Notes from the visit, Beaune.

The buyer is an integrator who fits machines with his own tools and software for one wine estate at a time. He wants a small wheeled vineyard robot with two arms, because pruners are scarce. We would build 20 a year.

**Getting about**
- Rows are 1 m apart: at most 0.7 m wide with the arms forward, and 0.6 m high with them level.
- It turns on the spot, tyres inside a 1 m circle, and clears 75 mm clods.
- Slopes to 10 degrees at 0.45 m/s or more. It must stand there with the power off.
- 20 kg, so that one man can load it.

**Work at the vine**
- 0.5 kg on each arm, at heights from 0.15 to 0.9 m.
- Both arms must meet on one vine, 0.4 m to either side of the robot's middle, at about half a metre up.
- His tools slip over a 25.4 mm square bar. From below, a 4 mm index pin enters 10 mm from the bar's root and an M4 screw 25 mm from it. Their lead ends in an M8 four-pole plug, 24 V, 2 A.
- It must see the way ahead, the vine and each tool's work, know where it is, and send a message.

**Power and safety**
- 24 V battery, four hours' mixed work, some topping up in the field. The drive motors may take 150 W.
- IP54; it lives in sun, dust and copper spray.
- Emergency stop to ISO 13850, in reach of someone walking behind.

**Money**
He will pay 25,000 euros each. Any tooling must be earned back on the first year's 20.

We have the usual small machine builder's shop: welding, machining, sheet work, printing, assembly and electronics. Outside suppliers do castings, mouldings, rubber, gears, extrusions, composites, forgings and plating.

The designer's answer:

**Getting round in a metre**

The 1 m turning circle settles the chassis first. I want 270 mm tyres for the clods and a 310 mm wheelbase. With a steered front axle, the outer front tyre reaches 310 + 135 = 445 mm ahead of the rear axle. A 500 mm radius then leaves √(500² − 445²) = 228 mm to the side, less than half of a 600 mm wide robot, so the turning centre would have to lie between the wheels. Tracks would do it, but they weigh more and tear the soil. I take four fixed wheels, each with its own motor, and skid round. The tyres' corners stay inside an 834 mm circle.

I reckon with 24 kg, tools included. With friction of 0.7, turning takes 0.7 × 235 N × 0.155 m = 25 N m, or 25 N at each tyre and 3.4 N m at each axle. A 10 degree slope adds 1.4 N m. A 42 mm planetary motor gives 5 N m at 37 rpm, which is 0.52 m/s. Four of them take 4 × 1.5 A × 24 V = 144 W.

Each motor needs a brake for the slope, but a strong brake would pitch the robot over. With both arms out and loaded, the centre of mass lies about 97 mm behind the front axle and 293 mm up. The tail lifts at 235 × 97/293 = 78 N, or 5.2 N m on each front wheel. A 0.03 N m brake behind 100:1 slips at about 3 N m and rather more with gear friction. It holds the slope and cannot lift the tail. Stronger brakes must never be fitted.

The tyre's middle stands 77 mm outside the side plate. With the arms out, weight and side scrub at a front tyre together twist the plate by 81 × 0.077 + 57 × 0.135 = 14 N m. The gearbox shouldn't feel that, so the axle runs in two 6001 bearings in its own turned housing. The plates are 4.76 mm 6061, laser cut, with one reamed seat per wheel that centres motor and housing together. A welded tube frame would need a jig, and machining after welding. I screw the plates to a folded 5052 floor, two bulkheads and a cross member beyond each axle. Two V braces run up to the waist plate and close this into a box.

**Two arms on one vine**

With a fixed torso, the far shoulder, 276 mm from the middle, would be 676 mm from a vine 400 mm to the other side. My arm reaches 624 mm from its swing axis to the tool tube's mouth. Longer arms cost torque at lift, swing and elbow, so the torso turns instead, 60 degrees each way. The tools then meet 462 mm ahead of the waist axis, 578 mm from each shoulder.

Each arm lifts about a transverse axis in the torso, then swings, bends at the elbow and rolls its tool. Lifting first gives height with one motor: straight ahead, the mouth is 100 mm off the ground at 35 degrees down and 998 mm at 75 degrees up. The joint itself turns 45 degrees down, but near 39 degrees the elbow of an arm held straight ahead would meet the front tyre, so the software must stop it before that. An arm swung square to the torso gains no height from the lift, so the torso must face high work. I leave out a wrist pitch joint and its weight. The tool always lies along the forearm, and the integrator has to plan for that.

With estimated masses, a level arm asks (1.35 × 0.10 + 0.8 × 0.42 + 0.15 × 0.58 + 0.5 × 0.62) × 9.81 = 8.5 N m of the lift. Raised 75 degrees, it asks about 8.2 of the swing and 4.2 of the elbow. Strain-wave gearboxes would be neat, but nine of them would eat too much of a 25,000 euro price. One stock worm motor serves waist, lifts, swings and elbows. It locks itself, so these joints need no brakes. Its 3.5 N m is too little alone, so an 18-tooth pinion drives wheels of 112, 72 and 54 teeth. In steady use I take 1.8 N m from the motor at waist and elbows, 3 at the lifts and 3.5 at the swings. At 95% efficiency:

| Joint | Rated | Speed |
|---|---|---|
| Waist | 10.6 N m | 31 deg/s |
| Lift | 17.7 N m | 31 deg/s |
| Swing | 13.3 N m | 48 deg/s |
| Elbow | 5.1 N m | 64 deg/s |
| Roll (28 mm planetary motor) | 1.7 N m | 96 deg/s |

At the motor's limit a lift or swing tooth carries about 460 N. On 7 mm of face at module 0.8 that is some 270 MPa in the pinion's root, so these gears are case-hardened 16MnCr5. The lightly loaded roll wheel is 7075 aluminium.

Every joint has two thin bearings with a spacer between their inner rings. The spacer carries a ring magnet, and a sensor in the wall reads the true angle at switch-on. A dowel in an arc slot in each wheel is the hard stop. There is no slip clutch: nobody may lift the robot by its arms. Someone will try, so the frame needs a carrying handle at nose and tail.

The upper arm is a milled 6061 spine inside a sawn box tube. The spine holds both motors and all the bearing seats, so gear centres don't depend on the tube. The forearm is two box tubes welded to a plate, hung on two flat steel links.

**Skins, cables and rain**

Injection tools for a half-metre hull can't be earned back on 20 robots. Hull, torso tub and roof are vacuum-formed ASA, which stands the sun, and all three widen toward the open side so that they leave the tool. The small covers are printed ASA. None of these carries the arms.

Eight cables rise through the 26 mm waist bore. Five go through each hollow lift spindle, bent stub and swing post. Three cross the elbow in a hose that folds below it. Foam lips close the links' slots, O-rings seal stubs and wrists, and each stub has a drain hole.

The battery is 24 V, 10 Ah; 240 Wh over four hours allows a mean of 60 W. A 10 W panel sunk in the roof adds a little. Two cameras look out of the hull's nose, two out of the torso and one out of each tool tube. A bought box holds GPS, gyroscope, tilt sensor and radio.

ISO 13850 wants a hand-operated stop at least 0.6 m up. On the torso's tail, at 388 mm, it would be 212 mm too low, and one would have to stoop for it. So the stop button faces up from a yellow printed ASA post on the roof's tail, with its top at 600 mm. The post's foot is screwed to the two rear roof posts, which take the blow of a hand down to the tray; a knock from the side is to be tested. Loaded tyres sink a little, and packing under the foot, with longer screws, makes that up. Past 60 degrees of lift, a forearm folded in over the tail could meet the post, so the software must stop it before that. The button's two contacts open two motor relays in series, and the brakes close.

**Putting it together**

Frame and wheel drives come first, then the waist, then the hull cover. Boards and battery hang on two hatches and come out downward without disturbing anything else. The torso frame, with both lift drives, is lowered into its tub and screwed to the waist spindle. Stubs, arms, roof, stop post and wheels follow.

**Against the brief**

- Width: met, 624 mm over the elbows. Height: met over the level arms, 530 mm; not shown over the stop, 600 mm with nothing to spare. That is also the standard's least, so the buyer must be asked for a few millimetres' play; to be checked on loaded tyres.
- Turning circle: met, 834 mm. Clearance: met, 85 mm under the hull's skirts.
- Speed: met at 24 V, 0.52 m/s. At the battery's last 20 V, full load could bring it to 0.43, so it must be measured there or the cut-off raised. Drive power: met at rated load, 144 W for the motors alone; the drivers' limits pass 4 × 2 × 24 = 192 W, so the controller must cap the sum.
- Slope: met by calculation. Fully reached forward it tips at about 18 degrees, so 10 is no invitation to go steeper. Turning on the spot there takes 3.4 + 1.4 = 4.8 of each motor's 5 N m, a thin margin that soft ground may use up; that is to be tested. Downhill, rear tyres on a 75 mm clod add arcsin(75/310) = 14 degrees, and 24 tips it. So the controller must refuse to drive until the arms are drawn in; how far, uphill too, is still to be worked out. It must also refuse to reach out where the robot leans more than 12 degrees, 6 short of tipping. The tilt sensor tells it, as a gyroscope feels only turning. Arms swung right back shift the centre of mass by 2 × 0.87 × 1.5/24 = 0.108 m, to 105 mm ahead of the rear axle. Facing uphill it then tips at arctan(105/293) = 20 degrees, so 12 serves there too.
- Mass: missed. The parts add up to just under 23 kg; stiffness in the frame and the hardened gears cost the rest. Loading is a job for two. I know no cheap way to shed 3 kg: would a ramp do, which it can climb by itself at 10 degrees?
- Payload: met on torque at all joints, on estimated masses, with its weight at the tube's mouth. About 0.15 m beyond that the elbow nears its rating.
- Working heights: met, 100 to 998 mm, with the arm straight ahead of the torso and clear of the tyre. Both arms on one vine: met at 0.4 m, 478 mm up.
- Tool mount and plug: met, as given: 25.4 mm bar, 4 mm hole at 10 mm, M4 at 25 mm, M8 four-pole socket with 2 A.
- Sight, position and messages: fitted; performance to be tested.
- Battery voltage: met. Topping up: met, though 10 W is slow, and the stop's post can shade the panel. Four hours: to be tested, once the day's energy is added up. While it drives, electronics and open brakes alone take 18 + 29 of the 60 W, so it may need a larger battery.
- IP54: to be tested. Copper spray: missed, as it pits bare aluminium; all that is bare outside must be anodised: hubs, axle housings, side plates, floor, hatches, tool tubes and the shafts and adapters behind these. ISO 13850: met on height, 600 mm to the button's top, once the post is packed up for the loaded tyres. Reach from behind: met, at most 201 mm ahead of the rear tyres' edge. The stop circuit's performance level is still to be worked out. The motor drivers' temperature on a hot day needs a test too, as I expect little margin.
- Price: not costed. The common worm motor, formed shells, folded sheet and printed covers serve it, and so does the absence of hard tooling. The three shells' forming tools must be costed too, against the first 20 robots.

The carrying handles are missed: the model that follows doesn't have them. At the nose the cameras are in their way, at the tail the main switch and the battery hatch, so it has to be worked out where they leave the hull and what carries them. We hold back its release for them, for the anodising, for the pose in which the arms count as drawn in, and for the buyer's answers about the ramp and the stop's height.

design.py (build123d, millimetres) builds the pieces and their assembly, and ends with product, the parts list, where each made piece names the folder of its shop programs. Its other words: bodies: what moves as one, the first standing still; joins: how the copies of a body hold; joints: a tree, each at 0 in the pose drawn; couples: gears, screws, belts and cables; rolls: how it runs on the floor; cables: drawn only; order: each copy with the way it comes from, and how far; show: about six seconds of the product at work; along: threaded on before the wire is fixed; bends: pressed aside as the other moves; yearly: how many are made in a year; spec: the ratings, loads, sizes and flows of such a product; drives: what moves each axis; tools: tool points with their payload. Part 1 of 5:

FILE: design.py
"""Wall-Ye V.I.N.: a four-wheeled vineyard robot with a turning torso and two arms. +x is forward, +y its left."""
import math
from bisect import bisect
from collections import defaultdict
from contextlib import contextmanager
from functools import cache

from build123d import *


# ---------------------------------------------------------------- axes and pose
AXLE_X, TRACK = 155, 510
WAIST_X = -5
LIFT_X, LIFT_Z = -46, 367  # in the torso, from the waist axis
SWING_Y, ARM_RISE = 276, 121  # from the lift axis to the upper arm's middle
ELBOW_X = 198  # from the swing axis
TOOL_Z, TOOL_ROOT, TOOL_TIP = -10, 327, 426  # from the elbow axis
LEFT, RIGHT = 1, -1
WAIST_POSE = -30
LIFT_POSE = {RIGHT: 22, LEFT: 18}  # downward
SWING_POSE = {RIGHT: -2, LEFT: -2}  # outward
ELBOW_POSE = {RIGHT: 0, LEFT: 6}  # inward
ROLL_POSE = {RIGHT: 36, LEFT: 51}
WAIST_RANGE, LIFT_RANGE, SWING_RANGE, ELBOW_RANGE, ROLL_RANGE = (-60, 60), (-75, 45), (-30, 120), (0, 130), (-90, 90)
OVERRUN = 3  # the hard stops lie this far, and their slots' play, past each range but the elbow's, which has the play alone

# ---------------------------------------------------------------- shells
SHELL_WALL, ROOF_WALL = 1.6, 1.7
# A row is one level: z, nose x, end of the bonnet x and y, front corner x and y, corner length, half width, tail x
HULL = ((85, 281, 199, 162, 202, 190, 12, 190, -238, -204), (115, 280, 198, 161, 201, 189, 12, 189, -237, -203), (143, 279, 197, 160, 200, 188, 12, 188, -236, -202),
        (166, 278, 196, 159, 199, 187, 12, 187, -235, -201), (186, 274, 195, 154, 198, 185, 12, 185, -232, -200), (200, 267, 194, 148, 195, 182, 13, 182, -228, -197),
        (210, 261, 191, 140, 186, 160, 16, 161, -224, -187), (226, 248, 182, 124, 169, 139, 22, 142, -217, -172), (250, 224, 163, 100, 142, 116, 30, 122, -203, -151),
        (273, 193, 142, 80, 118, 99, 34, 106, -186, -130), (292, 160, 120, 63, 96, 84, 34, 93, -168, -112))
# Hull and tub stand 5 apart, for the scatter of their formed walls and the torso's sag
TUB = ((297, 158, 118, 60, 94, 78, 34, 86, -166, -110), (314, 194, 144, 75, 116, 90, 36, 97, -174, -120), (343, 248, 178, 100, 142, 114, 40, 119, -184, -134),
       (381, 289, 199, 124, 165, 137, 44, 140, -192, -146), (408, 299, 202, 138, 171, 148, 46, 150, -196, -150), (431, 299, 202, 138, 171, 150, 46, 152, -197, -151),
       (452.5, 300, 203, 138, 172, 151, 46, 153, -198, -152))
ROOF = ((450, 300.5, 203.5, 138.5, 172, 151.5, 46, 153.5, -198.5, -152.5), (458, 299.5, 202.5, 137.5, 172, 150.5, 46, 152.5, -197.5, -151.5), (466, 298.5, 202, 136.5, 171, 149.5, 46, 151.5, -196.5, -151),
        (469, 291, 198, 132, 169, 144, 46, 146, -191, -148))
HULL_TOP, TUB_FLOOR, TUB_RIM, ROOF_TOP = HULL[-1][0], TUB[0][0] + SHELL_WALL, TUB[-1][0], ROOF[-1][0]
ARCH_Z, ARCH_HALF, ARCH_FOOT = 111, 122, 170  # the hull's skirt is cut away under nose and tail
NOTCH_W, NOTCH_Z = 56, 163  # the axle housings come off through these
NECK_HOLE, STUB_HOLE, LENS_HOLE, BUTTON_HOLE = 70, 50, 14, 16.5
DIMPLE_D, DIMPLE = 9, 3  # the floor and the depth of the cups that sink the screw heads between hull and tub
BAND_T = 1.9
NOSE_BAND = (81, 198.4, 50, 123, 157)  # centre x, inner radius, half angle, lower and upper edge
VISOR = (153, 146.4, 66, 426, 461)
NOSE_SCREWS, VISOR_SCREWS = [(0, 140)], [(0, 443), *[(way * 63, z) for way in (-1, 1) for z in (433, 448)]]  # angle, height
SOCKET_X, SOCKET_Z = 112, 332
SWITCH_Y, SWITCH_Z = 0, 150  # on the hull's tail, behind the cross member's middle window
RESET_Y, RESET_Z = -45, 388  # on the torso's tail, over the tyres and out of the arms' reach
STOP_TOP, STOP_HIGH, STOP_WEB, STOP_FOOT, STOP_SINK, STOP_CABLE_HOLE = 600, 27, 4, 6, 2, 14  # the stop button's top, and its height over the gasket; its post's top wall and foot, and how deep the foot's screws are sunk
FAIRING = ((171, 76), (167, 84), (150, 87), (126, 94), (108, 104), (92, 124))  # distance from the middle, diameter
PANEL_L, PANEL_W, PANEL_H, PANEL_X, PANEL_CABLE_X, GROMMET_HOLE = 340, 240, 17, 28, -30, 5
PANEL_SCREWS = [(x, y) for x in (-100, 100) for y in (-112, 112)]
ROOF_RIM = TUB_RIM + 2  # the seam, in which the 3 mm web of a foam profile is squeezed
PANEL_Z = ROOF_RIM + ROOF_WALL

# ---------------------------------------------------------------- sheet, plate and fastenings
THIN, SHEET, STOUT, PLATE = 1.21, 1.52, 3.04, 4.76
CLEAR = {3: 3.4, 4: 4.5, 5: 5.5}
PITCH = {3: 0.5, 4: 0.7, 5: 0.8}
BEARINGS = {"6001": (12, 17.1, 28, 8), "6808": (40, 44.2, 52, 7), "6803": (17, 19.9, 26, 5), "6802": (15, 17.9, 24, 5), "6801": (12, 14.9, 21, 5),
            "688": (8, 10.6, 16, 5)}  # bore, inner ring, outside, width
CLINCH_HOLE, STANDOFF_HOLE, STANDOFF_L, TAPPING_PILOT, WASHER_T = 5.4, 4.2, 8, 2.3, 0.8
SEALING_WASHER, PANEL_GASKET = (1, 0.8), (1.5, 1.15)  # their thickness, free and squeezed
KEYS = {4: (4, 2.5), 5: (3, 1.9)}  # width: height and depth in the shaft, to DIN 6885-1 and -3
LARGE_DOWEL, DOWEL_D, PIN_D, DOWEL_L, LEAD_IN = 6, 4, 3, 16, 0.3
TIGHT, SEAT_TIGHT, SLIDING = 0.02, 0.012, 0.012  # pin holes, N7 bearing seats and g6 journals are so much under size
LARGE_DOWEL_HOLE, DOWEL_HOLE, PIN_HOLE = LARGE_DOWEL - TIGHT, DOWEL_D - TIGHT, PIN_D - TIGHT
SEAT = {number: outside - SEAT_TIGHT for number, (_, _, outside, _) in BEARINGS.items()}
JOURNAL_D = {number: bore - SLIDING for number, (bore, *_) in BEARINGS.items()}
TUBE_PLAY = 0.3  # a side, round and inside the tubes as they are extruded

# ---------------------------------------------------------------- wheels; z runs outward from the side plate
TYRE_D, TYRE_W, RIM_D, RIM_W, BEAD_D = 270, 90, 150, 66, 134
KNOBS = 26
AXLE_Z = TYRE_D / 2
SIDE_Y = 178  # outer face of the side plates
AXLE_D, AXLE_END = 12, 97.5
SLEEVE_BORE = AXLE_D + 0.1
AXLE_BEARINGS, AXLE_CLIP, AXLE_SEAL = (21, 47), 55, 58
AXLE_SET_SCREWS, AXLE_KEY, AXLE_SOCKET, AXLE_THREAD = (6.5, 13.5), 87, 19, 17
CLIP_GROOVE = (29.4, 1.3)  # for a DIN 472 circlip
AXLE_FLANGE, AXLE_FLANGE_PCD = 4, 46
AXLE_ROOM, HOUSING_RELIEF, SLEEVE_RELIEF = 25, (29.4, 4, 18.5), (14.5, 4, 17)  # the bore round the axle's head; each relief's diameter and ends
HUB_PILOT, HUB_SEAT, HUB_ARM, HUB_TOP, HUB_PCD, HUB_BOSS, RIM_BORE = 76, 84, 92, 98, 92, 32, 30
HUB_SPIGOT, HUB_BORE = RIM_BORE - 0.1, AXLE_D + 0.02
END_WASHER = (5.3, 15, 2)  # DIN 7349: it spans the hub's bore, and clamps hub, sleeves and inner rings
WHEEL_MOTOR_D, WHEEL_MOTOR_PCD, WHEEL_MOTOR_BOSS, WHEEL_MOTOR_L, BRAKE_L, ENCODER_L = 42, 35, 25, 107, 20, 12

# ---------------------------------------------------------------- frame
FLOOR_Z = 111
FLOOR_TOP = FLOOR_Z + THIN
INSIDE_Y = SIDE_Y - PLATE
BULKHEAD_X, BULKHEAD_GAP = 19, 73  # their middle, and from there to each web
FLANGE, FLANGE_HOLE, LIP = 19, 11.5, 11
FLOOR_SCREWS_X, FLOOR_SCREW_Z = (-105, 19, 116), 123
BULKHEAD_SCREWS_Z, BULKHEAD_FEET_Y, DECK_POST_Y, DECK_SCREW_Y, DECK_W = (143, 158), (-130, 0, 130), 24, 38, 92
CROSS_X, CROSS_T = 190, 1.9  # the cross members' outer faces, and their sheet
CROSS_HOLE, CROSS_EAR, CROSS_SCREWS_Z, CROSS_FEET_Y = 10, 6, (119, 165), (-120, -26, 26, 120)  # their end screws stand so far from the outer face, and from the ears' edges
KEEL_X, KEEL_W, KEEL_H, KEEL_SCREWS = (112, 264), 20, 16, [(x, 0) for x in (122, 204, 256)]
BRACE_SLOPE, BRACE_W, BRACE_SCREW_Z = 30, 16, 160
DECK_POST, ROOF_POST = 40, 50
WAIST_Z = HULL_TOP - DIMPLE - SHELL_WALL - DECK_POST  # the top of the waist plate
PLATE_END, PLATE_Z, SEAL_W = 191, (105, 171), 8  # the side plates' ends and edges, and the sponge strip that runs along them
BATTERY, BATTERY_X, BATTERY_SOCKET, PAD_T, STRAP_W, STRAP_SCREW_Y = (50, 152, 76), -104, (19.5, -22), 2, 28, 92
HATCH_FOAM, HATCH_GAP, HATCH_STOP_D, HATCH_LIP = 3, 2, 8, 10  # the gaskets, free and squeezed; the spacers that stop the screws; the battery hatch's stiffening edges
HATCH_Z, BOARD_HATCH_X, HATCH_TAB_Y = FLOOR_Z - HATCH_GAP - THIN, 17, 45
BATTERY_WINDOW, BATTERY_HATCH, BOARD_WINDOW, BOARD_HATCH = (54, 204), (68, 240), (128, 282), (150, 316)
BATTERY_HATCH_SCREWS = [(BATTERY_X + x, y) for x in (-22, 22) for y in (-112, 112)]
BOARD_HATCH_SCREWS = [(BOARD_HATCH_X + x, y) for x in (-58, 58) for y in (-150, -HATCH_TAB_Y, HATCH_TAB_Y, 150)]
STRAP_SCREWS = [(BATTERY_X, y) for y in (-STRAP_SCREW_Y, STRAP_SCREW_Y)]
DRIVER_AT, POWER_AT, HULL_HUB_AT, CHARGER_AT = (BOARD_HATCH_X, 100), (BOARD_HATCH_X, -84), (62, 0), (-22, 0)
NOSE_CAMERA_X, VISOR_CAMERA_X, CAMERA_Y, CAMERA_RISE = 253, 268, 36, 26
CAMERA_D, CAMERA_L = 14, 28
MOUNT_SCREWS = [(0, -11), (0, 11)]
CHEEK_Y = 55  # outer face
CHANNEL_X, CHANNEL_Z, CHANNEL_SCREWS_X, CHANNEL_SCREW_Z = (-78, 46), TUB_FLOOR + DIMPLE, (-66, 34), 316
TUB_SCREWS = [(x, y) for x in (-40, 36) for y in (-36, 36)]
TRAY_TOP, TRAY_X, TRAY_SCREWS_X, TRAY_SCREW_Z = ROOF_TOP - ROOF_WALL - ROOF_POST, (-180, 280), (-86, 48), 407
ROOF_POSTS = [(x, y) for x in (-168, 226) for y in (-42, 42)]
ARM_DRIVER_X = {LEFT: -118, RIGHT: 76}
COMPUTER_X, DRIVE_X, NAVIGATOR_X, TORSO_HUB_X = 156, 160, 232, -140
DRIVER_BOARD, POWER_BOARD, BOARD_T = (100, 76), (100, 108), 1.6
DRIVER_HOLES, POWER_HOLES = ([(x * (length / 2 - 5), y * (width / 2 - 4.5)) for x in (-1, 1) for y in (-1, 1)] for length, width in (DRIVER_BOARD, POWER_BOARD))
MOTOR_PLUGS = [(18.5 * k, 25) for k in range(-2, 3)]
DRIVER_SUPPLY, DRIVER_USB, DRIVER_CONTROL = (40, -17), (-38, -17), (-30, 0)
POWER_PLUGS = {"battery": (-31, 43), "charger": (-42, 28), "switch": (-10, 33), "stop": (-9, 47), "brakes": (-22, -45), "hull": (-40, -22), "left arm": (-26, -22), "right arm": (-12, -22),
               "computer": (21, -8), "hull hub": (24, 46), "torso hub": (12, 46), "control": (4, -45)}
COMPUTER_HOLES = [(x, y) for x in (-24.5, 24.5) for y in (-39, 19)]
DRIVE_HOLES = [(x, y) for x in (-38.3, 38.3) for y in (-30.85, 30.85)]  # SFF-8201, 2.5 inch drive
BOX_HOLES = [(0, -20), (0, 20)]

# ---------------------------------------------------------------- gears and joints
MODULE, BACKLASH, PINION_TEETH, LARGE_TEETH, SWING_TEETH, SMALL_TEETH = 0.8, 0.03, 18, 112, 72, 54
LARGE_BACKLASH = 0.08  # the large wheel's teeth are cut thinner than the others', as it grows and goes oval in the quench
GEAR_FACE, GEAR_LIFT = 7, 7.5  # a wheel's teeth begin GEAR_LIFT beyond the worm motor's face
LARGE_C, SWING_C, SMALL_C = (MODULE * (PINION_TEETH + z) / 2 for z in (LARGE_TEETH, SWING_TEETH, SMALL_TEETH))
LARGE_STOP, SWING_STOP, SMALL_STOP, STOP_PLAY = 36, 19, 16.5, 0.8
WORM_BOX, WORM_END, WORM_CAN, WORM_CAN_L = (58, 40, 33), 18, 31.5, 52
WHEEL_AXLE, WORM_AXLE, ROLL_AXLE = (8, 7, 22, 16), (8, 7, 15, 12), (6, 5.5, 20, 16)  # the motors' shafts: diameter, size over the flat, length, length of the flat
WORM_SCREWS = [(x, y) for x in (-35, 13) for y in (-15, 15)]
PINION_LIFT, ROLL_PINION_LIFT, PINION_RELIEF = 1.2, 3, 2.1  # each pinion has a bearing of its own, on a lip so far off the motor's face, and is bored clear of the shaft's round part
LIP_BORE, END_THREAD = {"6801": 18, "688": 13.5}, 7  # the M3 in each motor shaft's end takes the screw that keeps the pinion on
JOINT_BEARINGS, JOINT_TOP, HOUSING_PCD = (-3, 24), 31, 60
SPINDLE_D, SPINDLE_BORE, SPINDLE_WIDE, SPINDLE_STEP, SPINDLE_PCD = JOURNAL_D["6808"], 26, 34, 8, 33
GEAR_FLOOR, SPINDLE_END, GEAR_DOWEL_L = -6, -5.7, 12  # the gear stops short of the spindle's end, so that its screws clamp the inner rings and their spacer
NECK_TOP, NECK_FLANGE, NECK_FLANGE_T, NECK_PCD, NECK_PILOT = CHANNEL_Z - WAIST_Z, 68, 6, 58, 38
STUB_SEAT, STUB_REACH, STUB_SLIT = 34, 60, (1.984, 24)  # where the stub begins and the spigot ends; the slits' width and length
CLAMP_D, CLAMP_W, CLAMP_FLAT, CLAMP_LUG, CLAMP_SCREW_X = 52, 18, 25.5, (35.5, 6, -10), 30  # the lug's reach, top and bottom
STUB_SCREW = STUB_SEAT + CLAMP_W / 2
SENSOR_NOSE, SENSOR_HEAD = (6, 3), (8, 4)  # diameter and length
MAGNET_W = {"Joint": 7, "Swing": 4, "Elbow": 4, "Roll": 4}

# ---------------------------------------------------------------- arms
STUB_D, STUB_WALL, STUB_R, STUB_STRAIGHT = 44.45, 1.5, 70, 8
STUB_TOP = STUB_R + STUB_STRAIGHT - ARM_RISE
STUB_PLUG_Y, STUB_PLUG_L, STUB_DRAIN = 118, 10, (185, 3)  # a plug shuts the cables' way into the torso, and the stub drains outside the fairing: place, diameter
ARM_CABLES = ((4, 0), (4, 80), (4, 160), (3, 232), (2.5, 292))  # diameter and place in the bundle, for swing, elbow, roll, camera and tool socket
BUNDLE_D, PLUG_PCD = 6.4, 16  # the circles on which these lie in the post, and in the plug
SHOULDER = (-36, 34, 70, 84)  # from x, to x, width, height
SHOULDER_WALL, SHOULDER_LIP = 1.6, (1.2, 3)  # one half laps the seam from inside: thickness, reach
UPPER_TUBE, UPPER_X = (50.8, 76.2, 1.2, 6), (31, 220)  # width, height, wall, corner radius
COLLAR_X, UPPER_CAP_X, SLEEVE_T = (41, 62), (203, 231), 1.6
SEAM = 0.4  # the covers' joint lines are so deep, and twice as wide
UPPER_SCREWS, SHOULDER_SCREW, SHOULDER_TIE = [(51, -10), (209, -3.4)], (24, -10), (-26, -30)
SHOULDER_SEAT, TIE_SEAT = 26.7, 3  # how far from the middle their heads bear
HOSE_PORT, HOSE_SLOT, HOSE_D, HOSE_GUIDE_L = (80, 18), (26, 14), 10, 4
HOSE_DIP, HOSE_LEAN, HOSE_ENTRY = 50, 40, 60  # the hose leaves so far under level and off the tube's wall, and enters its lobe so far off the forearm's line
SPINE_W, SPINE_POCKET, SPINE_FOOT, SPINE_RIB, MOTOR_FACE = UPPER_TUBE[0] - 2 * (UPPER_TUBE[2] + TUBE_PLAY), 41, -36.4, -20, -3.4
SPINE_TOP, SPINE_UNDER, HINGE_TOP = MOTOR_FACE + PLATE, MOTOR_FACE - PLATE, 27
SWING_BOSS, HINGE_BOSS, SWING_HUB = 31.6, 20, SPINE_TOP - 5  # the swing gear's hub reaches down into the spine, to the upper bearing
POST_D, POST_BORE, SWING_STOP_ANGLE, ELBOW_STOP_ANGLE = 17, 11, 55, 20
SWING_GEAR_TOP, ELBOW_PIN_Z, SQUARE = MOTOR_FACE + GEAR_LIFT + GEAR_FACE, -22, 6
NECK_TUBE, NECK_X = (47.625, 60.325, 1.2, 5), (72, 181)  # it reaches into the forearm's tube, and a plate is welded between the two
LINK_Z, LINK_W, LINK_Y, LINK_SCREWS, LINK_SLOT_X = NECK_TUBE[1] / 2, 11, 33, (82, 106), 122
LINK_SLOT, LINK_HOLES, LINK_HOLE = 4.763, (22, 86), 4
WIPER_X, WIPER_EDGE = (LINK_SLOT_X - 3, UPPER_X[1]), 1  # two foam lips meet behind each slot, and part round the link
WIPERS = {"Wall wiper": (3.5, 8.5, -1), "Corner wiper": (7, 5.5, 1)}  # thickness, height, and the side of the link on which it lies
ELBOW_BOX, ELBOW_H, LOBE = (48, 117), 71, (106, 25, 11)  # lobe: x, y, radius
FORE_TUBE, FORE_X, FORE_Z = (57.15, 76.2, 1.2, 6), (178, 308), -2
FORE_CAP_X, FORE_STEP, FORE_END, COVER_WALL, WELD_PLAY = 124, 164, 325, 1.8, 0.15
FORE_SCREWS = [(304, y) for y in (-18.5, 18.5)]  # underneath
WRIST_RECESS, WRIST_CORD = (29, 1), 2.5  # the round recess in the wrist's cap: diameter, depth; its O-ring is squeezed by a fifth
TOOL_SOCKET_X, TOOL_SOCKET_D, TOOL_SOCKET_HOLE, TOOL_SOCKET_TAIL = 235, 10, 10.2, 10  # an M8 socket to IEC 61076-2-104 under the forearm, in the open for a hand to screw its plug
WRIST_X, WRIST_T, WRIST_L, WRIST_SCREW_Y = 300, 8, 30, 12  # the block's front face
WRIST_W, WRIST_BOSS, WRIST_SOLE, WRIST_SCREWS = 36, 28.8, 6, (4, 25)  # the screws stand so far behind the front face
ROLL_D, ROLL_BORE, ROLL_END, ROLL_GEAR_LIFT, ROLL_HUB, ROLL_MOTOR_PCD = 15, 8, 45, 4, 13, 22
TOOL_TUBE, ADAPTER, ADAPTER_L, ADAPTER_SET_SCREW, TOOL_SCREW = (25.4, 25.4, 1.5, 0.8), 22.225, 32, 10, 25
PLUG_X, PLUG_L = TOOL_TIP - TOOL_ROOT - 26, 16
# A tool's square sleeve slides over the tube. From below, its index pin enters a 4 H7 hole opposite the set screw, and its M4 screw locks it to the adapter
# Between the two bearings of each joint a spacer carries a ring magnet, which a sensor reads through the wall
# bearing, the spacer's ends and diameter, the magnet's level and diameter, the diameter of the wall, and the side on which the sensor stands
STACKS = {"Joint": ("6808", JOINT_BEARINGS[0] + 7, JOINT_BEARINGS[1], 43, 14, 48, 57, LEFT),
          "Swing": ("6803", SPINE_FOOT + 5, SWING_HUB - 5, 19.8, -26, 23, SWING_BOSS, RIGHT),
          "Elbow": ("688", SPINE_UNDER + 5, HINGE_TOP - 5, 10.4, 12, 13, HINGE_BOSS, RIGHT),
          "Roll": ("6802", 5 - WRIST_L, -5, 17.8, -15, 21, WRIST_BOSS, LEFT)}
UP = (Align.CENTER, Align.CENTER, Align.MIN)


# ================================================================ modelling helpers
def spot(point, way=(0, 0, 1), x=None):
    """A place with its z axis along way."""
    return Location(Plane(origin=point, z_dir=way, x_dir=x))


def circle_points(diameter, count, start=0):
    return [(diameter / 2 * math.cos(a), diameter / 2 * math.sin(a)) for a in (math.radians(start + 360 * k / count) for k in range(count))]


def on_level(points, z, way=1):
    return [spot((x, y, z), (0, 0, way), (1, 0, 0)) for x, y in points]


def chamfered(profile):
    """Corners (diameter, z) of a turned section; a third number is the chamfer at that corner."""
    points = []
    for before, (d, z, *size), after in zip([profile[-1], *profile], profile, [*profile[1:], profile[0]]):
        corner = Vector(d / 2, z)
        for other in (before, after) if size else ():
            points.append(corner + (Vector(other[0] / 2, other[1]) - corner).normalized() * size[0])
        if not size:
            points.append(corner)
    return [(p.X, p.Y) for p in points]


def turned(profile):
    """The body of a turned section, about z."""
    with BuildPart() as body:
        with BuildSketch(Plane.XZ):
            Polygon(*chamfered(profile), align=None)
        revolve(axis=Axis.Z)
    return body.part


def bores(places, diameter, depth, sink=0):
    """Holes from each place along its -z, to be subtracted; sink is the diameter of a 90 degree countersink."""
    mouth = [(sink, 0), (diameter, (diameter - sink) / 2)] if sink else [(diameter, 0)]
    hole = turned([(0, 0), *mouth, (diameter, -depth), (0, -depth)])
    return [place * hole for place in places]


def tapped(places, size, depth):
    """Blind threads, with the tap drill running on below them."""
    core, end = size - PITCH[size], -depth - 3 * PITCH[size]
    hole = turned([(0, 0), (size, 0), (size, -depth), (core, -depth), (core, end), (0, end - 0.3 * core)])
    return [place * hole for place in places]


def bearing_seat(number, place, depth):
    return bores([place], SEAT[number], depth, SEAT[number] + 2 * LEAD_IN)


def pinion_seat(number, place, web, lift):
    """From the gears' side of a web down to the lip that its bearing stops on."""
    return bearing_seat(number, place, web - lift) + bores([place], LIP_BORE[number], web)


def sensor_seat(kind):
    *_, level, _, wall, side = STACKS[kind]
    return spot((0, side * wall / 2, level), (0, side, 0), (1, 0, 0))


def stack_bore(kind):
    return STACKS[kind][5] + 1


def stack_room(kind, x, z0, z1):
    """A joint's upright bore from z0 to z1, with both bearing seats and the sensor's hole."""
    number, low, high, *_ = STACKS[kind]
    (top,), (bottom,) = on_level([(x, 0)], z1), on_level([(x, 0)], z0, -1)
    return (bores([top], stack_bore(kind), z1 - z0) + bearing_seat(number, top, z1 - high) + bearing_seat(number, bottom, low - z0)
            + bores([Pos(x, 0, 0) * sensor_seat(kind)], SENSOR_NOSE[0] + 0.1, 6))


def dimples(places, wall=0):
    """Cups with 45 degree sides, sunk from each place along its -z; wall: as far as their backs."""
    floor, depth = DIMPLE_D + 2 * wall * math.tan(math.pi / 8), DIMPLE + wall
    cup = turned([(0, 0), (floor + 2 * depth, 0), (floor, -depth), (0, -depth)])
    return [place * cup for place in places]


def rounded_box(width, height, radius, x0, x1, z=0):
    """A rounded rectangle drawn out along x."""
    with BuildPart() as box:
        with BuildSketch(Plane.YZ.offset(x0)):
            with Locations((0, z)):
                RectangleRounded(width, height, radius)
        extrude(amount=x1 - x0)
    return box.part


def box_tube(section, x0, x1):
    width, height, wall, radius = section
    return rounded_box(width, height, radius, x0, x1) - rounded_box(width - 2 * wall, height - 2 * wall, max(radius - wall, 0.1), x0, x1)


def flange(root, outward, rise, length, height, t, angle=90):
    """A bend of radius t and its leg. root: the middle of the edge, on the outside face, where the bend begins; height: over that face, at a right angle."""
    with BuildPart() as leg:
        with BuildSketch(Plane(root, outward, Vector(outward).cross(Vector(rise)))):
            with Locations((0, 2 * t)):
                Circle(2 * t)
                Circle(t, mode=Mode.SUBTRACT)
                Polygon((0, 0), (0, -4 * t), *circle_points(8 * t, 1, angle - 90), align=None, mode=Mode.INTERSECT)
            with Locations(Pos(0, 2 * t) * Rot(0, 0, angle - 90) * Pos(t, 0)):
                Rectangle(t, height - 2 * t, align=Align.MIN)
        extrude(amount=length / 2, both=True)
    return leg.part


def bow(tip, x, y, steps):
    """Points of the circular arc from (tip, 0) to (x, y)."""
    radius = (y * y + (tip - x) ** 2) / (2 * (tip - x))
    turn = math.asin(y / radius)
    return [(tip - radius * (1 - math.cos(turn * k / steps)), radius * math.sin(turn * k / steps)) for k in range(steps + 1)]


def plan(z, nose, fx, fy, cx, cy, corner, half, tail, rx):
    """The control polygon of one level: bonnet, corner, side, rear corner, tail, and back along the other side."""
    front, rear = cx - corner, rx + corner
    side = [(front + (rear - front) * share, half) for share in (0, 0.1, 0.28, 0.5, 0.72, 0.9, 1)]
    left = [*bow(nose, fx, fy, 8), ((fx + cx) / 2, (fy + cy) / 2), (cx, cy), *side, (rx, cy), *bow(tail, rx - (fx - cx), cy - min(cy - fy, 16), 5)[::-1]]
    return [Vector(x, y, z) for x, y in left] + [Vector(x, -y, z) for x, y in left[-2:0:-1]]


def faired(points, steps, closed):
    """Points on the cubic B-spline of a control polygon; an open one runs from its first point to its last."""
    p = [points[-1], *points, *points[:2]] if closed else [points[0] * 2 - points[1], *points, points[-1] * 2 - points[-2]]
    curve = [(a * (1 - t) ** 3 + b * (3 * t**3 - 6 * t * t + 4) + c * (-3 * t**3 + 3 * t * t + 3 * t + 1) + d * t**3) / 6
             for a, b, c, d in zip(p, p[1:], p[2:], p[3:]) for t in (k / steps for k in range(steps))]
    return curve if closed else curve + [points[-1]]


def at_height(rib, z):
    k = min(max(bisect([p.Z for p in rib], z), 1), len(rib) - 1)
    return rib[k - 1] + (rib[k] - rib[k - 1]) * ((z - rib[k - 1].Z) / (rib[k].Z - rib[k - 1].Z))


@cache
def skin(rows, wall=0, low=0, high=0):
    """The smooth body through rows, or the room inside a wall; low and high move its flat bottom and top."""
    ribs = [faired(rib, 3, False) for rib in zip(*(faired(plan(*row), 2, True) for row in rows))]
    last = len(ribs[0]) - 1
    ribs = [[p - (ribs[(i + 1) % len(ribs)][k] - ribs[i - 1][k]).cross(rib[min(k + 1, last)] - rib[max(k - 1, 0)]).normalized() * wall
             for k, p in enumerate(rib)] for i, rib in enumerate(ribs)]
    ribs = [[at_height(rib, rows[0][0] + low), *rib[1:-1], at_height(rib, rows[-1][0] + high)] for rib in ribs]
    return Solid.make_loft([Wire([Edge.make_spline(list(level), periodic=True, parameters=list(range(len(ribs) + 1)))]) for level in zip(*ribs)])


@cache
def on_skin(rows, inside, way):
    """Where a ray from inside leaves a shell, with z along the outward normal."""
    point, normal = max(skin(rows).find_intersection_points(Axis(inside, way)), key=lambda hit: hit[0].dot(Vector(way)))
    return spot(point, normal)


def backlash(teeth):
    return LARGE_BACKLASH if teeth == LARGE_TEETH else BACKLASH


def toothed(teeth, z0, z1):
    """A spur gear's body with involute teeth, one of them on +x."""
    pitch = MODULE * teeth / 2
    base, root, tip = pitch * math.cos(math.radians(20)), pitch - 1.25 * MODULE, pitch + MODULE

    def involute(r):
        angle = math.acos(min(base / r, 1))
        return math.tan(angle) - angle

    def point(r, tooth, side):
        angle = 2 * math.pi * tooth / teeth + side * ((math.pi * MODULE / 2 - backlash(teeth)) / (2 * pitch) + involute(pitch) - involute(r))
        return r * math.cos(angle), r * math.sin(angle), z0

    foot, edges = max(base, root), []
    for k in range(teeth):
        for side in (-1, 1):
            edges.append(Edge.make_three_point_arc(*(point(r, k, side) for r in (foot, (foot + tip) / 2, tip))))
            if foot > root:
                edges.append(Edge.make_line(point(root, k, side), point(foot, k, side)))
        edges += [Edge.make_line(point(tip, k, -1), point(tip, k, 1)), Edge.make_line(point(root, k, 1), point(root, k + 1, -1))]
    return Solid.extrude(Face(Wire(edges)), (0, 0, z1 - z0))


def stop_span(travel):
    """The elbow has room for the slot's play alone, 1.4 degrees, before its housing would meet the upper arm."""
    return travel[1] - travel[0] + (0 if travel == ELBOW_RANGE else 2 * OVERRUN)


def stop_slot(radius, travel, dowel=DOWEL_D):
    """The arc about +x in which a joint's stop dowel runs."""
    with BuildPart() as slot:
        with BuildSketch():
            SlotArc(Edge.make_circle(radius, start_angle=-stop_span(travel) / 2, end_angle=stop_span(travel) / 2), dowel + STOP_PLAY)
        extrude(amount=30, both=True)
    return slot.part


def make_key(width, length):
    """A DIN 6885 A key along z, as it lies in a shaft whose crown is at x = 0."""
    with BuildPart() as key:
        with BuildSketch(Plane((-key_depth(width), 0, 0), (0, 0, 1), (1, 0, 0))):
            SlotOverall(length, width)
        extrude(amount=KEYS[width][0])
    return key.part


def key_seat(shaft, width, length, z):
    return Pos(shaft / 2, 0, z) * make_key(width, length)


def key_depth(width):
    return KEYS[width][1]


def keyway_top(shaft, width):
    return shaft / 2 - key_depth(width) + KEYS[width][0] + 0.2


def keyway(shaft, width):
    with BuildPart() as way:
        Box(keyway_top(shaft, width), width, 100, align=(Align.MIN, Align.CENTER, Align.CENTER))
    return way.part


def blocks(points, length, width, height):
    with BuildPart() as block:
        with Locations(*points):
            Box(length, width, height)
    return block.part


# ================================================================ hull
def deck_points(y):
    return [(BULKHEAD_X + way * (BULKHEAD_GAP + FLANGE_HOLE), side * y) for way in (-1, 1) for side in (RIGHT, LEFT)]


DECK_POSTS, DECK_SCREWS = deck_points(DECK_POST_Y), deck_points(DECK_SCREW_Y)  # the posts carry the cover alone; the screws hold the waist plate
HULL_SCREWS = on_level(DECK_POSTS, HULL_TOP)


def switch_seat():
    return on_skin(HULL, (0, SWITCH_Y, SWITCH_Z), (-1, 0, 0))


def hull_holes():
    """Places, diameter and depth of what is drilled after forming."""
    lenses = [spot((HULL[0][1] + 2, y, FLOOR_TOP + CAMERA_RISE), (1, 0, 0)) for y in (-CAMERA_Y, CAMERA_Y)]
    return [(on_level([(WAIST_X, 0)], HULL_TOP + 1), NECK_HOLE, 5), (on_level(DECK_POSTS, HULL_TOP - DIMPLE + 1), CLEAR[4], 5), (lenses, LENS_HOLE, 16),
            ([switch_seat() * Pos(0, 0, 1)], BUTTON_HOLE, 5), (band_screws(NOSE_BAND, NOSE_SCREWS), CLEAR[3], 8)]


def hull_room(past=1):
    """past: how far it reaches beyond the rim."""
    return skin(HULL, SHELL_WALL, -past, -SHELL_WALL) - dimples(HULL_SCREWS, SHELL_WALL)


def make_hull_cover():
    with BuildPart() as cover:
        add(skin(HULL))
        add([hull_room(), *dimples(HULL_SCREWS)], mode=Mode.SUBTRACT)
        with BuildSketch(Plane.YZ):
            foot = HULL[0][0]
            Polygon((-ARCH_FOOT, foot - 5), (ARCH_FOOT, foot - 5), (ARCH_FOOT, foot), (ARCH_HALF, ARCH_Z), (-ARCH_HALF, ARCH_Z), (-ARCH_FOOT, foot), align=None)
        extrude(amount=300, both=True, mode=Mode.SUBTRACT)
        with Locations((-AXLE_X, 0, 0), (AXLE_X, 0, 0)):
            Box(NOTCH_W, 400, NOTCH_Z, align=UP, mode=Mode.SUBTRACT)
        for places, diameter, depth in hull_holes():
            add(bores(places, diameter, depth), mode=Mode.SUBTRACT)
    return cover.part


def band_place(sizes):
    centre, _, _, z0, _ = sizes
    return Pos(centre, 0, z0)


def band_screws(sizes, screws):
    """On a band's outer face, in its shell's coordinates."""
    centre, radius, *_ = sizes
    return [Pos(centre, 0, z) * Rot(0, 0, angle) * spot((radius + BAND_T, 0, 0), (1, 0, 0)) for angle, z in screws]


def band(sizes, screws):
    """A strip rolled about an upright axis."""
    _, radius, half, z0, z1 = sizes
    with BuildPart() as strip:
        with BuildSketch(Plane.XZ.rotated((0, 0, -half))):
            with Locations((radius, 0)):
                Rectangle(BAND_T, z1 - z0, align=Align.MIN)
        revolve(axis=Axis.Z, revolution_arc=2 * half)
        add(bores([band_place(sizes).inverse() * place * Pos(0, 0, 1) for place in band_screws(sizes, screws)], CLEAR[3], 4), mode=Mode.SUBTRACT)
    return strip.part


def make_nose_band():
    return band(NOSE_BAND, NOSE_SCREWS)


def make_visor():
    return band(VISOR, VISOR_SCREWS)


def bulkhead_feet():
    return [(BULKHEAD_X + way * (BULKHEAD_GAP + FLANGE_HOLE), y) for way in (-1, 1) for y in BULKHEAD_FEET_Y]


def cross_feet():
    return [(way * (CROSS_X - FLANGE_HOLE), y) for way in (-1, 1) for y in CROSS_FEET_Y]


def shifted(points, x, y):
    return [(x + a, y + b) for a, b in points]


def hatch_standoffs():
    return shifted(DRIVER_HOLES, *DRIVER_AT) + shifted(POWER_HOLES, *POWER_AT)


def camera_screws(x):
    return [point for y in (-CAMERA_Y, CAMERA_Y) for point in shifted(MOUNT_SCREWS, x, y)]


def floor_outline(end, nose, nose_y, tail, tail_y):
    """From side plate to side plate, with an arc across each end."""
    with BuildSketch() as outline:
        with BuildLine():
            Polyline((end, nose_y), (end, INSIDE_Y), (-end, INSIDE_Y), (-end, tail_y))
            ThreePointArc((-end, tail_y), (tail, 0), (-end, -tail_y))
            Polyline((-end, -tail_y), (-end, -INSIDE_Y), (end, -INSIDE_Y), (end, -nose_y))
            ThreePointArc((end, -nose_y), (nose, 0), (end, nose_y))
        make_face()
    return outline.sketch


def floor_windows():
    """For the battery and for the boards, with four tabs for the board hatch's middle screws."""
    with BuildSketch() as windows:
        with Locations((BATTERY_X, 0)):
            RectangleRounded(*BATTERY_WINDOW, 3)
        with Locations((BOARD_HATCH_X, 0)):
            RectangleRounded(*BOARD_WINDOW, 6)
        with Locations(*[(BOARD_HATCH_X + way * BOARD_WINDOW[0] / 2, y) for way in (-1, 1) for y in (-HATCH_TAB_Y, HATCH_TAB_Y)]):
            RectangleRounded(26, 18, 6, mode=Mode.SUBTRACT)
    return windows.sketch


def make_floor():
    half, length = INSIDE_Y - 2 * THIN, 246
    with BuildPart() as floor:
        with BuildSketch():
            add(floor_outline(195, 275, 160, -232, 170))
            with Locations((0, -INSIDE_Y), (0, INSIDE_Y)):
                Rectangle(length + 4, 4 * THIN + 4, mode=Mode.SUBTRACT)  # bend reliefs, which are stopped with sealant
            Rectangle(length, 2 * half)
            add(floor_windows(), mode=Mode.SUBTRACT)
        extrude(amount=THIN)
        for side in (LEFT, RIGHT):
            add(flange((0, side * half, 0), (0, side, 0), (0, 0, 1), length, FLANGE, THIN))
            add(bores([spot((x, side * INSIDE_Y, FLOOR_SCREW_Z - FLOOR_Z), (0, side, 0)) for x in FLOOR_SCREWS_X], CLEAR[4], THIN), mode=Mode.SUBTRACT)
        for points, diameter in ((bulkhead_feet() + cross_feet() + KEEL_SCREWS, CLEAR[4]), (BATTERY_HATCH_SCREWS + BOARD_HATCH_SCREWS, CLINCH_HOLE), (camera_screws(NOSE_CAMERA_X), CLEAR[3])):
            add(bores(on_level(points, THIN), diameter, THIN), mode=Mode.SUBTRACT)
    return floor.part


def hatch(x, size, *holes):
    """It laps its window from below, on a gasket, and comes down with what it carries."""
    with BuildPart() as plate:
        with BuildSketch():
            with Locations((x, 0)):
                RectangleRounded(*size, 6)
        extrude(amount=THIN)
        for points, diameter in holes:
            add(bores(on_level(points, THIN), diameter, THIN), mode=Mode.SUBTRACT)
    return plate.part


def make_battery_hatch():
    width, length = BATTERY_HATCH
    with BuildPart() as plate:
        add(hatch(BATTERY_X, BATTERY_HATCH, (BATTERY_HATCH_SCREWS, CLEAR[4]), (STRAP_SCREWS, CLINCH_HOLE)))
        add([flange((BATTERY_X + way * width / 2, 0, THIN), (way, 0, 0), (0, 0, -1), length - 16, HATCH_LIP, THIN) for way in (-1, 1)])
    return plate.part


def make_board_hatch():
    return hatch(BOARD_HATCH_X, BOARD_HATCH, (BOARD_HATCH_SCREWS, CLEAR[4]), (hatch_standoffs(), STANDOFF_HOLE), (shifted(BOX_HOLES, *HULL_HUB_AT) + shifted(BOX_HOLES, *CHARGER_AT), CLEAR[3]))


def gasket(x, size, screws):
    """It fills a hatch's lap, and is drawn at its free thickness."""
    with BuildPart() as foam:
        with BuildSketch():
            with Locations((x, 0)):
                RectangleRounded(*size, 6)
            add(floor_windows(), mode=Mode.SUBTRACT)
            with Locations(*screws):
                Circle(HATCH_STOP_D / 2, mode=Mode.SUBTRACT)
        extrude(amount=HATCH_FOAM)
    return foam.part


def make_battery_gasket():
    return gasket(BATTERY_X, BATTERY_HATCH, BATTERY_HATCH_SCREWS)


def make_board_gasket():
    return gasket(BOARD_HATCH_X, BOARD_HATCH, BOARD_HATCH_SCREWS)


def feet(ys, t):
    """Ears for the clinch nuts, on a lip that stands on the floor."""
    with BuildPart() as ears:
        with BuildSketch(Plane.XY.offset(FLOOR_TOP)):
            with Locations(*[(FLANGE_HOLE, y) for y in ys]):
                RectangleRounded(2 * (FLANGE - FLANGE_HOLE), 16, 3)
        extrude(amount=t)
    return ears.part


def bulkhead_nuts():
    return [(FLANGE_HOLE, side * y) for y in (DECK_POST_Y, DECK_SCREW_Y) for side in (RIGHT, LEFT)]


def make_bulkhead():
    """The web's inner face lies on x = 0; all four flanges point to +x."""
    t = SHEET
    bottom, top, half = FLOOR_TOP + 2 * t, WAIST_Z - PLATE - 2 * t, INSIDE_Y - 2 * t
    with BuildPart() as bulkhead:
        with BuildSketch(Plane.YZ):
            Polygon((0, bottom), (145, bottom), (145, 134), (half, 134), (half, 167), (half - 6, 167), (half - 6, 176), (DECK_W / 2 + 8, top - 4), (DECK_W / 2, top - 4), (DECK_W / 2, top), (0, top), align=None)
            with BuildSketch(mode=Mode.SUBTRACT) as window:
                Polygon((56, 125), (130, 125), (130, 174), (56, 218), align=None)
                fillet(window.vertices(), 8)
            mirror(about=Plane.YZ)
            with Locations((0, 176)):
                RectangleRounded(76, 96, 10, mode=Mode.SUBTRACT)
        extrude(amount=t)
        add([flange((0, 0, bottom), (0, 0, -1), (1, 0, 0), 290, LIP, t), feet(BULKHEAD_FEET_Y, t)])
        add(flange((0, 0, top), (0, 0, 1), (1, 0, 0), DECK_W, FLANGE, t))
        for side in (LEFT, RIGHT):
            add(flange((0, side * half, 150.5), (0, side, 0), (1, 0, 0), 33, FLANGE, t))
            add(bores([spot((FLANGE_HOLE, side * INSIDE_Y, z), (0, side, 0)) for z in BULKHEAD_SCREWS_Z], CLEAR[4], t), mode=Mode.SUBTRACT)
        add(bores(on_level([(FLANGE_HOLE, y) for y in BULKHEAD_FEET_Y], FLOOR_TOP + t), CLINCH_HOLE, t), mode=Mode.SUBTRACT)
        add(bores(on_level(bulkhead_nuts(), WAIST_Z - PLATE), CLINCH_HOLE, t), mode=Mode.SUBTRACT)
    return bulkhead.part

def make_cross_member():
    """It ties the side plates' ends, and takes the wheels' camber moments. The web's outer face lies on x = 0; its flanges point to +x, toward the axle."""
    t, notch, (low, high) = CROSS_T, KEEL_W / 2 + 0.5, CROSS_SCREWS_Z
    bottom, top, half, end = FLOOR_TOP + 2 * t, high + CROSS_EAR, INSIDE_Y - 2 * t, INSIDE_Y - 12
    sill, head = bottom + 3 * t, top - 3 * t
    with BuildPart() as member:
        with BuildSketch(Plane.YZ):
            with Locations((0, bottom)):
                Rectangle(2 * half, top - bottom, align=UP[1:])
            with Locations((0, FLOOR_TOP)):
                Rectangle(2 * notch, KEEL_H + 0.1, align=UP[1:], mode=Mode.SUBTRACT)  # the keel's edges bear here
            with BuildSketch(mode=Mode.SUBTRACT) as windows:
                Polygon((24, sill), (88, sill), (24, head), align=None)
                Polygon((33, head), (93, sill + 3), (153, head), align=None)
                Polygon((98, sill), (end, sill), (end, head), align=None)
                Polygon((-19, 134), (19, 134), (19, head), (-19, head), align=None)
                fillet(windows.vertices(), 2.5)
                mirror(about=Plane.YZ)
        extrude(amount=t)
        add(flange((0, 0, top), (0, 0, 1), (1, 0, 0), 2 * end, LIP, t))
        for side in (LEFT, RIGHT):
            add(flange((0, side * (notch + 2 + end) / 2, bottom), (0, 0, -1), (1, 0, 0), end - notch - 2, LIP, t))
            add(flange((0, side * half, (bottom + top) / 2), (0, side, 0), (1, 0, 0), top - bottom, CROSS_HOLE + CROSS_EAR, t))
        with BuildSketch(Plane.XZ.offset(-INSIDE_Y), Plane.XZ.offset(INSIDE_Y - t)):
            with Locations((CROSS_HOLE + 0.5, low)):
                RectangleRounded(2 * CROSS_EAR - 1, 2 * CROSS_EAR, 2)
        extrude(amount=t)
        add(feet(CROSS_FEET_Y, t))
        add(bores(side_places([(CROSS_HOLE, z) for z in CROSS_SCREWS_Z], INSIDE_Y), CLEAR[4], t), mode=Mode.SUBTRACT)
        add(bores(side_places([(CROSS_X - AXLE_X, AXLE_Z)], INSIDE_Y), WHEEL_MOTOR_D + 2, t), mode=Mode.SUBTRACT)
        add(bores(on_level([(FLANGE_HOLE, y) for y in CROSS_FEET_Y], FLOOR_TOP + t), CLINCH_HOLE, t), mode=Mode.SUBTRACT)
    return member.part


BRACE_REACH, BRACE_KNEE_Y, BRACE_EAVES_Y = BULKHEAD_GAP + FLANGE_HOLE, INSIDE_Y - 2 * SHEET, DECK_W / 2 + 1
BRACE_L = (BRACE_KNEE_Y - BRACE_EAVES_Y) / math.cos(math.radians(BRACE_SLOPE))
BRACE_KNEE_Z = WAIST_Z - SHEET - BRACE_L * math.sin(math.radians(BRACE_SLOPE))
BRACE = Pos(0, BRACE_KNEE_Y, BRACE_KNEE_Z) * Rot(180 - BRACE_SLOPE, 0, 0) * Pos(0, 0, -2 * SHEET)  # the left one, from the bulkheads' middle


def make_brace():
    """A V from the waist plate's corners down to a side plate. The two close the frame into a box, which keeps it from twisting on uneven ground. z = 0 is its outer face, and y runs up the slope."""
    t, w, foot = SHEET, BRACE_W / 2, BRACE_W / 2 + 4
    with BuildPart() as brace:
        with BuildSketch() as outline:
            Polygon((0, 0), (foot, 0), (foot, 4), (BRACE_REACH + w, BRACE_L - 4), (BRACE_REACH + w, BRACE_L), (BRACE_REACH - w, BRACE_L), (BRACE_REACH - w, BRACE_L - 4), (0, 11), align=None)
            mirror(about=Plane.YZ)
            fillet(outline.vertices().filter_by_position(Axis.Y, 1, BRACE_L - 1), 5)
        extrude(amount=t)
        add(flange((0, 0, 0), (0, -1, 0), (0, 0, 1), 2 * foot, BRACE_KNEE_Z - BRACE_SCREW_Z + 10, t, 90 - BRACE_SLOPE))
        add([flange((way * BRACE_REACH, BRACE_L, 0), (0, 1, 0), (0, 0, 1), BRACE_W, FLANGE, t, BRACE_SLOPE) for way in (-1, 1)])
        screws = on_level([(way * BRACE_REACH, DECK_SCREW_Y) for way in (-1, 1)], WAIST_Z + t) + side_places([(0, BRACE_SCREW_Z)], INSIDE_Y, [LEFT])
        add(bores([BRACE.inverse() * place * Pos(0, 0, 1) for place in screws], CLEAR[4], t + 2), mode=Mode.SUBTRACT)
    return brace.part


def make_keel():
    """It runs from the front bulkhead under the cross member to the floor's nose. z = 0 is its underside."""
    t, (x0, x1) = THIN, KEEL_X
    with BuildPart() as keel:
        with Locations(((x0 + x1) / 2, 0, 0)):
            Box(x1 - x0, KEEL_W - 4 * t, t, align=UP)
        add([flange(((x0 + x1) / 2, side * (KEEL_W / 2 - 2 * t), 0), (0, side, 0), (0, 0, 1), x1 - x0, KEEL_H, t) for side in (LEFT, RIGHT)])
        add(bores(on_level(KEEL_SCREWS, t), CLINCH_HOLE, t), mode=Mode.SUBTRACT)
    return keel.part


def side_plate_screws():
    """Along the robot, and above the axles: for floor, bulkheads, cross members and brace."""
    return ([(x, FLOOR_SCREW_Z - AXLE_Z) for x in FLOOR_SCREWS_X] + [(BULKHEAD_X + way * (BULKHEAD_GAP + FLANGE_HOLE), z - AXLE_Z) for way in (-1, 1) for z in BULKHEAD_SCREWS_Z]
            + [(way * (CROSS_X - CROSS_HOLE), z - AXLE_Z) for way in (-1, 1) for z in CROSS_SCREWS_Z] + [(BULKHEAD_X, BRACE_SCREW_Z - AXLE_Z)])


def side_plate(outer):
    """outer: the z of the face that looks at the wheels."""
    with BuildPart() as plate:
        with BuildSketch():
            with Locations((0, sum(PLATE_Z) / 2 - AXLE_Z)):
                RectangleRounded(2 * PLATE_END, PLATE_Z[1] - PLATE_Z[0], 2)
            with Locations((0, PLATE_Z[0] - AXLE_Z), (0, PLATE_Z[1] - AXLE_Z + 2)):
                RectangleRounded(2 * (AXLE_X - NOTCH_W / 2 - SEAL_W), 2 * (FLOOR_Z - PLATE_Z[0]), 4, mode=Mode.SUBTRACT)
            with Locations(*[(BULKHEAD_X + way * 41, 7) for way in (-1, 1)]):  # between the bulkheads, and either side of the brace
                RectangleRounded(68, 40, 8, mode=Mode.SUBTRACT)
        extrude(amount=PLATE)
        add(bores(on_level(side_plate_screws(), PLATE), 4, PLATE), mode=Mode.SUBTRACT)
        for x in (-AXLE_X, AXLE_X):
            add(bores(on_level([(x, 0)], PLATE), WHEEL_MOTOR_BOSS + 0.03, PLATE), mode=Mode.SUBTRACT)
            add(bores(on_level(shifted(circle_points(AXLE_FLANGE_PCD, 4), x, 0), PLATE), 4, PLATE), mode=Mode.SUBTRACT)
            add(bores(on_level(shifted(circle_points(WHEEL_MOTOR_PCD, 4, 45), x, 0), outer, 1 if outer else -1), CLEAR[4], PLATE, 9), mode=Mode.SUBTRACT)
    return plate.part


def make_right_side_plate():
    return side_plate(PLATE)


def make_left_side_plate():
    return side_plate(0)


def make_battery_strap():
    t, width, high, half = THIN, STRAP_W, BATTERY[2] + PAD_T + THIN, BATTERY[1] / 2 + PAD_T
    with BuildPart() as strap:
        with Locations((0, 0, high - t)):
            Box(width, 2 * half - 2 * t, t, align=UP)
        for side in (LEFT, RIGHT):
            add(flange((0, side * (half - t), high), (0, side, 0), (0, 0, -1), width, high - 2 * t, t))
            add(flange((0, side * half, 2 * t), (0, 0, -1), (0, side, 0), width, 23, t))
        with BuildSketch(Plane.XZ):  # a window in each leg, below the pad
            with Locations((0, 28)):
                RectangleRounded(width / 2, 38, 4)
        extrude(amount=half + t, both=True, mode=Mode.SUBTRACT)
        add(bores(on_level([(0, -STRAP_SCREW_Y), (0, STRAP_SCREW_Y)], t), CLEAR[4], t), mode=Mode.SUBTRACT)
    return strap.part


def make_camera_mount():
    with BuildPart() as mount:
        with BuildSketch(Plane.YZ):
            with Locations((0, 4.5)):
                Rectangle(31, 9)
            with Locations((0, CAMERA_RISE / 2)):
                Rectangle(12, CAMERA_RISE)
            with Locations((0, CAMERA_RISE)):
                Circle(CAMERA_D / 2 + 3)
                Circle(CAMERA_D / 2 + 0.1, mode=Mode.SUBTRACT)
        extrude(amount=5.5, both=True)
        add(bores(on_level(MOUNT_SCREWS, 9), TAPPING_PILOT, 9), mode=Mode.SUBTRACT)
    return mount.part


AXLE = [(8.02, 2, 0.4), (18, 2, 0.5), (18, AXLE_BEARINGS[0] - 1, 0.3), (16.5, AXLE_BEARINGS[0] - 1), (16.5, AXLE_BEARINGS[0]), (AXLE_D, AXLE_BEARINGS[0]), (AXLE_D, AXLE_END, 0.6),
        (0, AXLE_END), (0, AXLE_SOCKET), (8.02, AXLE_SOCKET)]


def relief(bore, diameter, low, high):
    """A stretch of a bore, from the top down, that is turned wider for lightness."""
    return [(bore, high), (diameter, high), (diameter, low), (bore, low)]


AXLE_HOUSING = [(19, -2, 0.3), (WHEEL_MOTOR_BOSS, -2, 0.4), (WHEEL_MOTOR_BOSS, 0), (54, 0, 0.4), (54, AXLE_FLANGE, 0.4), (33, AXLE_FLANGE), (33, AXLE_SEAL + 7, 0.6),
                (SEAT["6001"], AXLE_SEAL + 7, 0.6), (SEAT["6001"], AXLE_CLIP + CLIP_GROOVE[1]), (CLIP_GROOVE[0], AXLE_CLIP + CLIP_GROOVE[1]), (CLIP_GROOVE[0], AXLE_CLIP), (SEAT["6001"], AXLE_CLIP),
                (SEAT["6001"], AXLE_BEARINGS[0]), (AXLE_ROOM, AXLE_BEARINGS[0]), *relief(AXLE_ROOM, *HOUSING_RELIEF), (AXLE_ROOM, 3), (19, 3)]


def sleeve_profile(outside, length):
    return [(SLEEVE_BORE, 0, 0.3), (outside, 0, 0.3), (outside, length, 0.3), (SLEEVE_BORE, length, 0.3)]


BEARING_SPACER, SEAL_SLEEVE = sleeve_profile(15, AXLE_BEARINGS[1] - AXLE_BEARINGS[0] - 8), sleeve_profile(17, HUB_PILOT - AXLE_CLIP) + relief(SLEEVE_BORE, *SLEEVE_RELIEF)


def make_axle():
    with BuildPart() as axle:
        add(turned(AXLE))
        add(tapped(on_level([(0, 0)], AXLE_END), 5, AXLE_THREAD), mode=Mode.SUBTRACT)
        add(bores([spot((9, 0, z), (1, 0, 0)) for z in AXLE_SET_SCREWS], 5, 9), mode=Mode.SUBTRACT)
        add(key_seat(AXLE_D, 4, 16, AXLE_KEY), mode=Mode.SUBTRACT)
    return axle.part


def make_axle_housing():
    with BuildPart() as housing:
        add(turned(AXLE_HOUSING))
        add(bores(on_level(circle_points(AXLE_FLANGE_PCD, 4), AXLE_FLANGE), CLEAR[4], AXLE_FLANGE), mode=Mode.SUBTRACT)
    return housing.part


def make_bearing_spacer():
    return turned(BEARING_SPACER)


def make_seal_sleeve():
    return turned(SEAL_SLEEVE)


def make_hub():
    """z = 0 is the face that the rim bears on."""
    with BuildPart() as hub:
        with BuildSketch() as star:
            Circle(HUB_BOSS / 2 + 2)
            with PolarLocations(HUB_PCD / 4, 3):
                SlotCenterToCenter(HUB_PCD / 2, 13)
            fillet(star.vertices().filter_by(lambda v: math.hypot(v.X, v.Y) < HUB_BOSS), 7)
        extrude(amount=HUB_ARM - HUB_SEAT)
        Cylinder(HUB_BOSS / 2, HUB_TOP - HUB_SEAT, align=UP)
        Cylinder(HUB_SPIGOT / 2, HUB_SEAT - HUB_PILOT, align=(Align.CENTER, Align.CENTER, Align.MAX))
        Cylinder(HUB_BORE / 2, 60, mode=Mode.SUBTRACT)
        add(keyway(AXLE_D, 4), mode=Mode.SUBTRACT)
        add(bores(on_level(circle_points(HUB_PCD, 3), HUB_ARM - HUB_SEAT), CLEAR[5], HUB_ARM - HUB_SEAT), mode=Mode.SUBTRACT)
    return hub.part


# ================================================================ the joint that waist and lifts share; z = 0 is the motor's face, and the gears lie below
HOUSING_D, HOUSING_BORE, LOWER_SEAT = STACKS["Joint"][6], stack_bore("Joint"), STACKS["Joint"][1]
HOUSING_FLANGE, STUB_SPIGOT = 7.5, STUB_D - 2 * STUB_WALL - 0.3
JOINT_HOUSING = [(SEAT["6808"], 0, 0.4), (66.5, 0, 0.5), (66.5, HOUSING_FLANGE, 0.5), (HOUSING_D, HOUSING_FLANGE), (HOUSING_D, JOINT_TOP, 0.5), (SEAT["6808"], JOINT_TOP, 0.5), (SEAT["6808"], JOINT_BEARINGS[1]),
                 (HOUSING_BORE, JOINT_BEARINGS[1]), (HOUSING_BORE, LOWER_SEAT), (SEAT["6808"], LOWER_SEAT)]
JOURNAL = [(SPINDLE_WIDE, SPINDLE_STEP + 4), (SPINDLE_BORE, SPINDLE_STEP), (SPINDLE_BORE, SPINDLE_END, 0.6), (SPINDLE_D, SPINDLE_END, 0.6), (SPINDLE_D, JOINT_TOP), (43.5, JOINT_TOP)]
WAIST_SPINDLE = [*JOURNAL, (43.5, NECK_TOP - NECK_FLANGE_T), (NECK_FLANGE, NECK_TOP - NECK_FLANGE_T, 0.5), (NECK_FLANGE, NECK_TOP, 0.5), (NECK_PILOT, NECK_TOP), (NECK_PILOT, NECK_TOP + 2.5, 0.5),
                 (SPINDLE_WIDE, NECK_TOP + 2.5, 0.6)]
LIFT_SPINDLE = [*JOURNAL, (43.5, JOINT_TOP + 1), (47, JOINT_TOP + 1), (47, STUB_SEAT), (STUB_SPIGOT, STUB_SEAT), (STUB_SPIGOT, STUB_REACH, 1), (SPINDLE_WIDE, STUB_REACH, 0.6)]
NECK_SCREWS, GEAR_SCREWS, GEAR_DOWELS = circle_points(NECK_PCD, 6, 30), circle_points(SPINDLE_PCD, 4, 45), circle_points(SPINDLE_PCD, 2)
LARGE_GEAR_PILOT, LARGE_GEAR_WEB, LARGE_GEAR_RIM, GEAR_WINDOW, GEAR_WINDOWS, SPINDLE_THREAD, DOWEL_DEPTH = 40.02, -10, 82.5, 16, circle_points(63, 9, -80)[:5], 9, 10
GEAR_DOWEL_HOLE = PIN_D + 0.1  # the screws' friction, about 38 N m, drives the spindle; the dowels clock the gear and back it up


def tip_diameter(teeth):
    return MODULE * (teeth + 2)


LARGE_GEAR = [(SPINDLE_BORE, LARGE_GEAR_WEB, 0.5), (LARGE_GEAR_RIM, LARGE_GEAR_WEB, 0.8), (LARGE_GEAR_RIM, -GEAR_LIFT - GEAR_FACE), (tip_diameter(LARGE_TEETH), -GEAR_LIFT - GEAR_FACE),
              (tip_diameter(LARGE_TEETH), -GEAR_LIFT), (43.8, -GEAR_LIFT, 0.8), (43.8, JOINT_BEARINGS[0]), (LARGE_GEAR_PILOT, JOINT_BEARINGS[0], 0.3), (LARGE_GEAR_PILOT, GEAR_FLOOR, 0.6), (SPINDLE_BORE, GEAR_FLOOR)]


def drive_holes(stop_angle):
    """The through holes that a plate needs for one joint: the pilot that the lower 6808 enters, and those for housing, motor and stop dowel."""
    return [([(0, 0)], 52.02), (circle_points(HOUSING_PCD, 4, 45), CLEAR[3]), ([(LARGE_C - x, y) for x, y in WORM_SCREWS], CLEAR[4]), (circle_points(2 * LARGE_STOP, 1, stop_angle), LARGE_DOWEL_HOLE)]
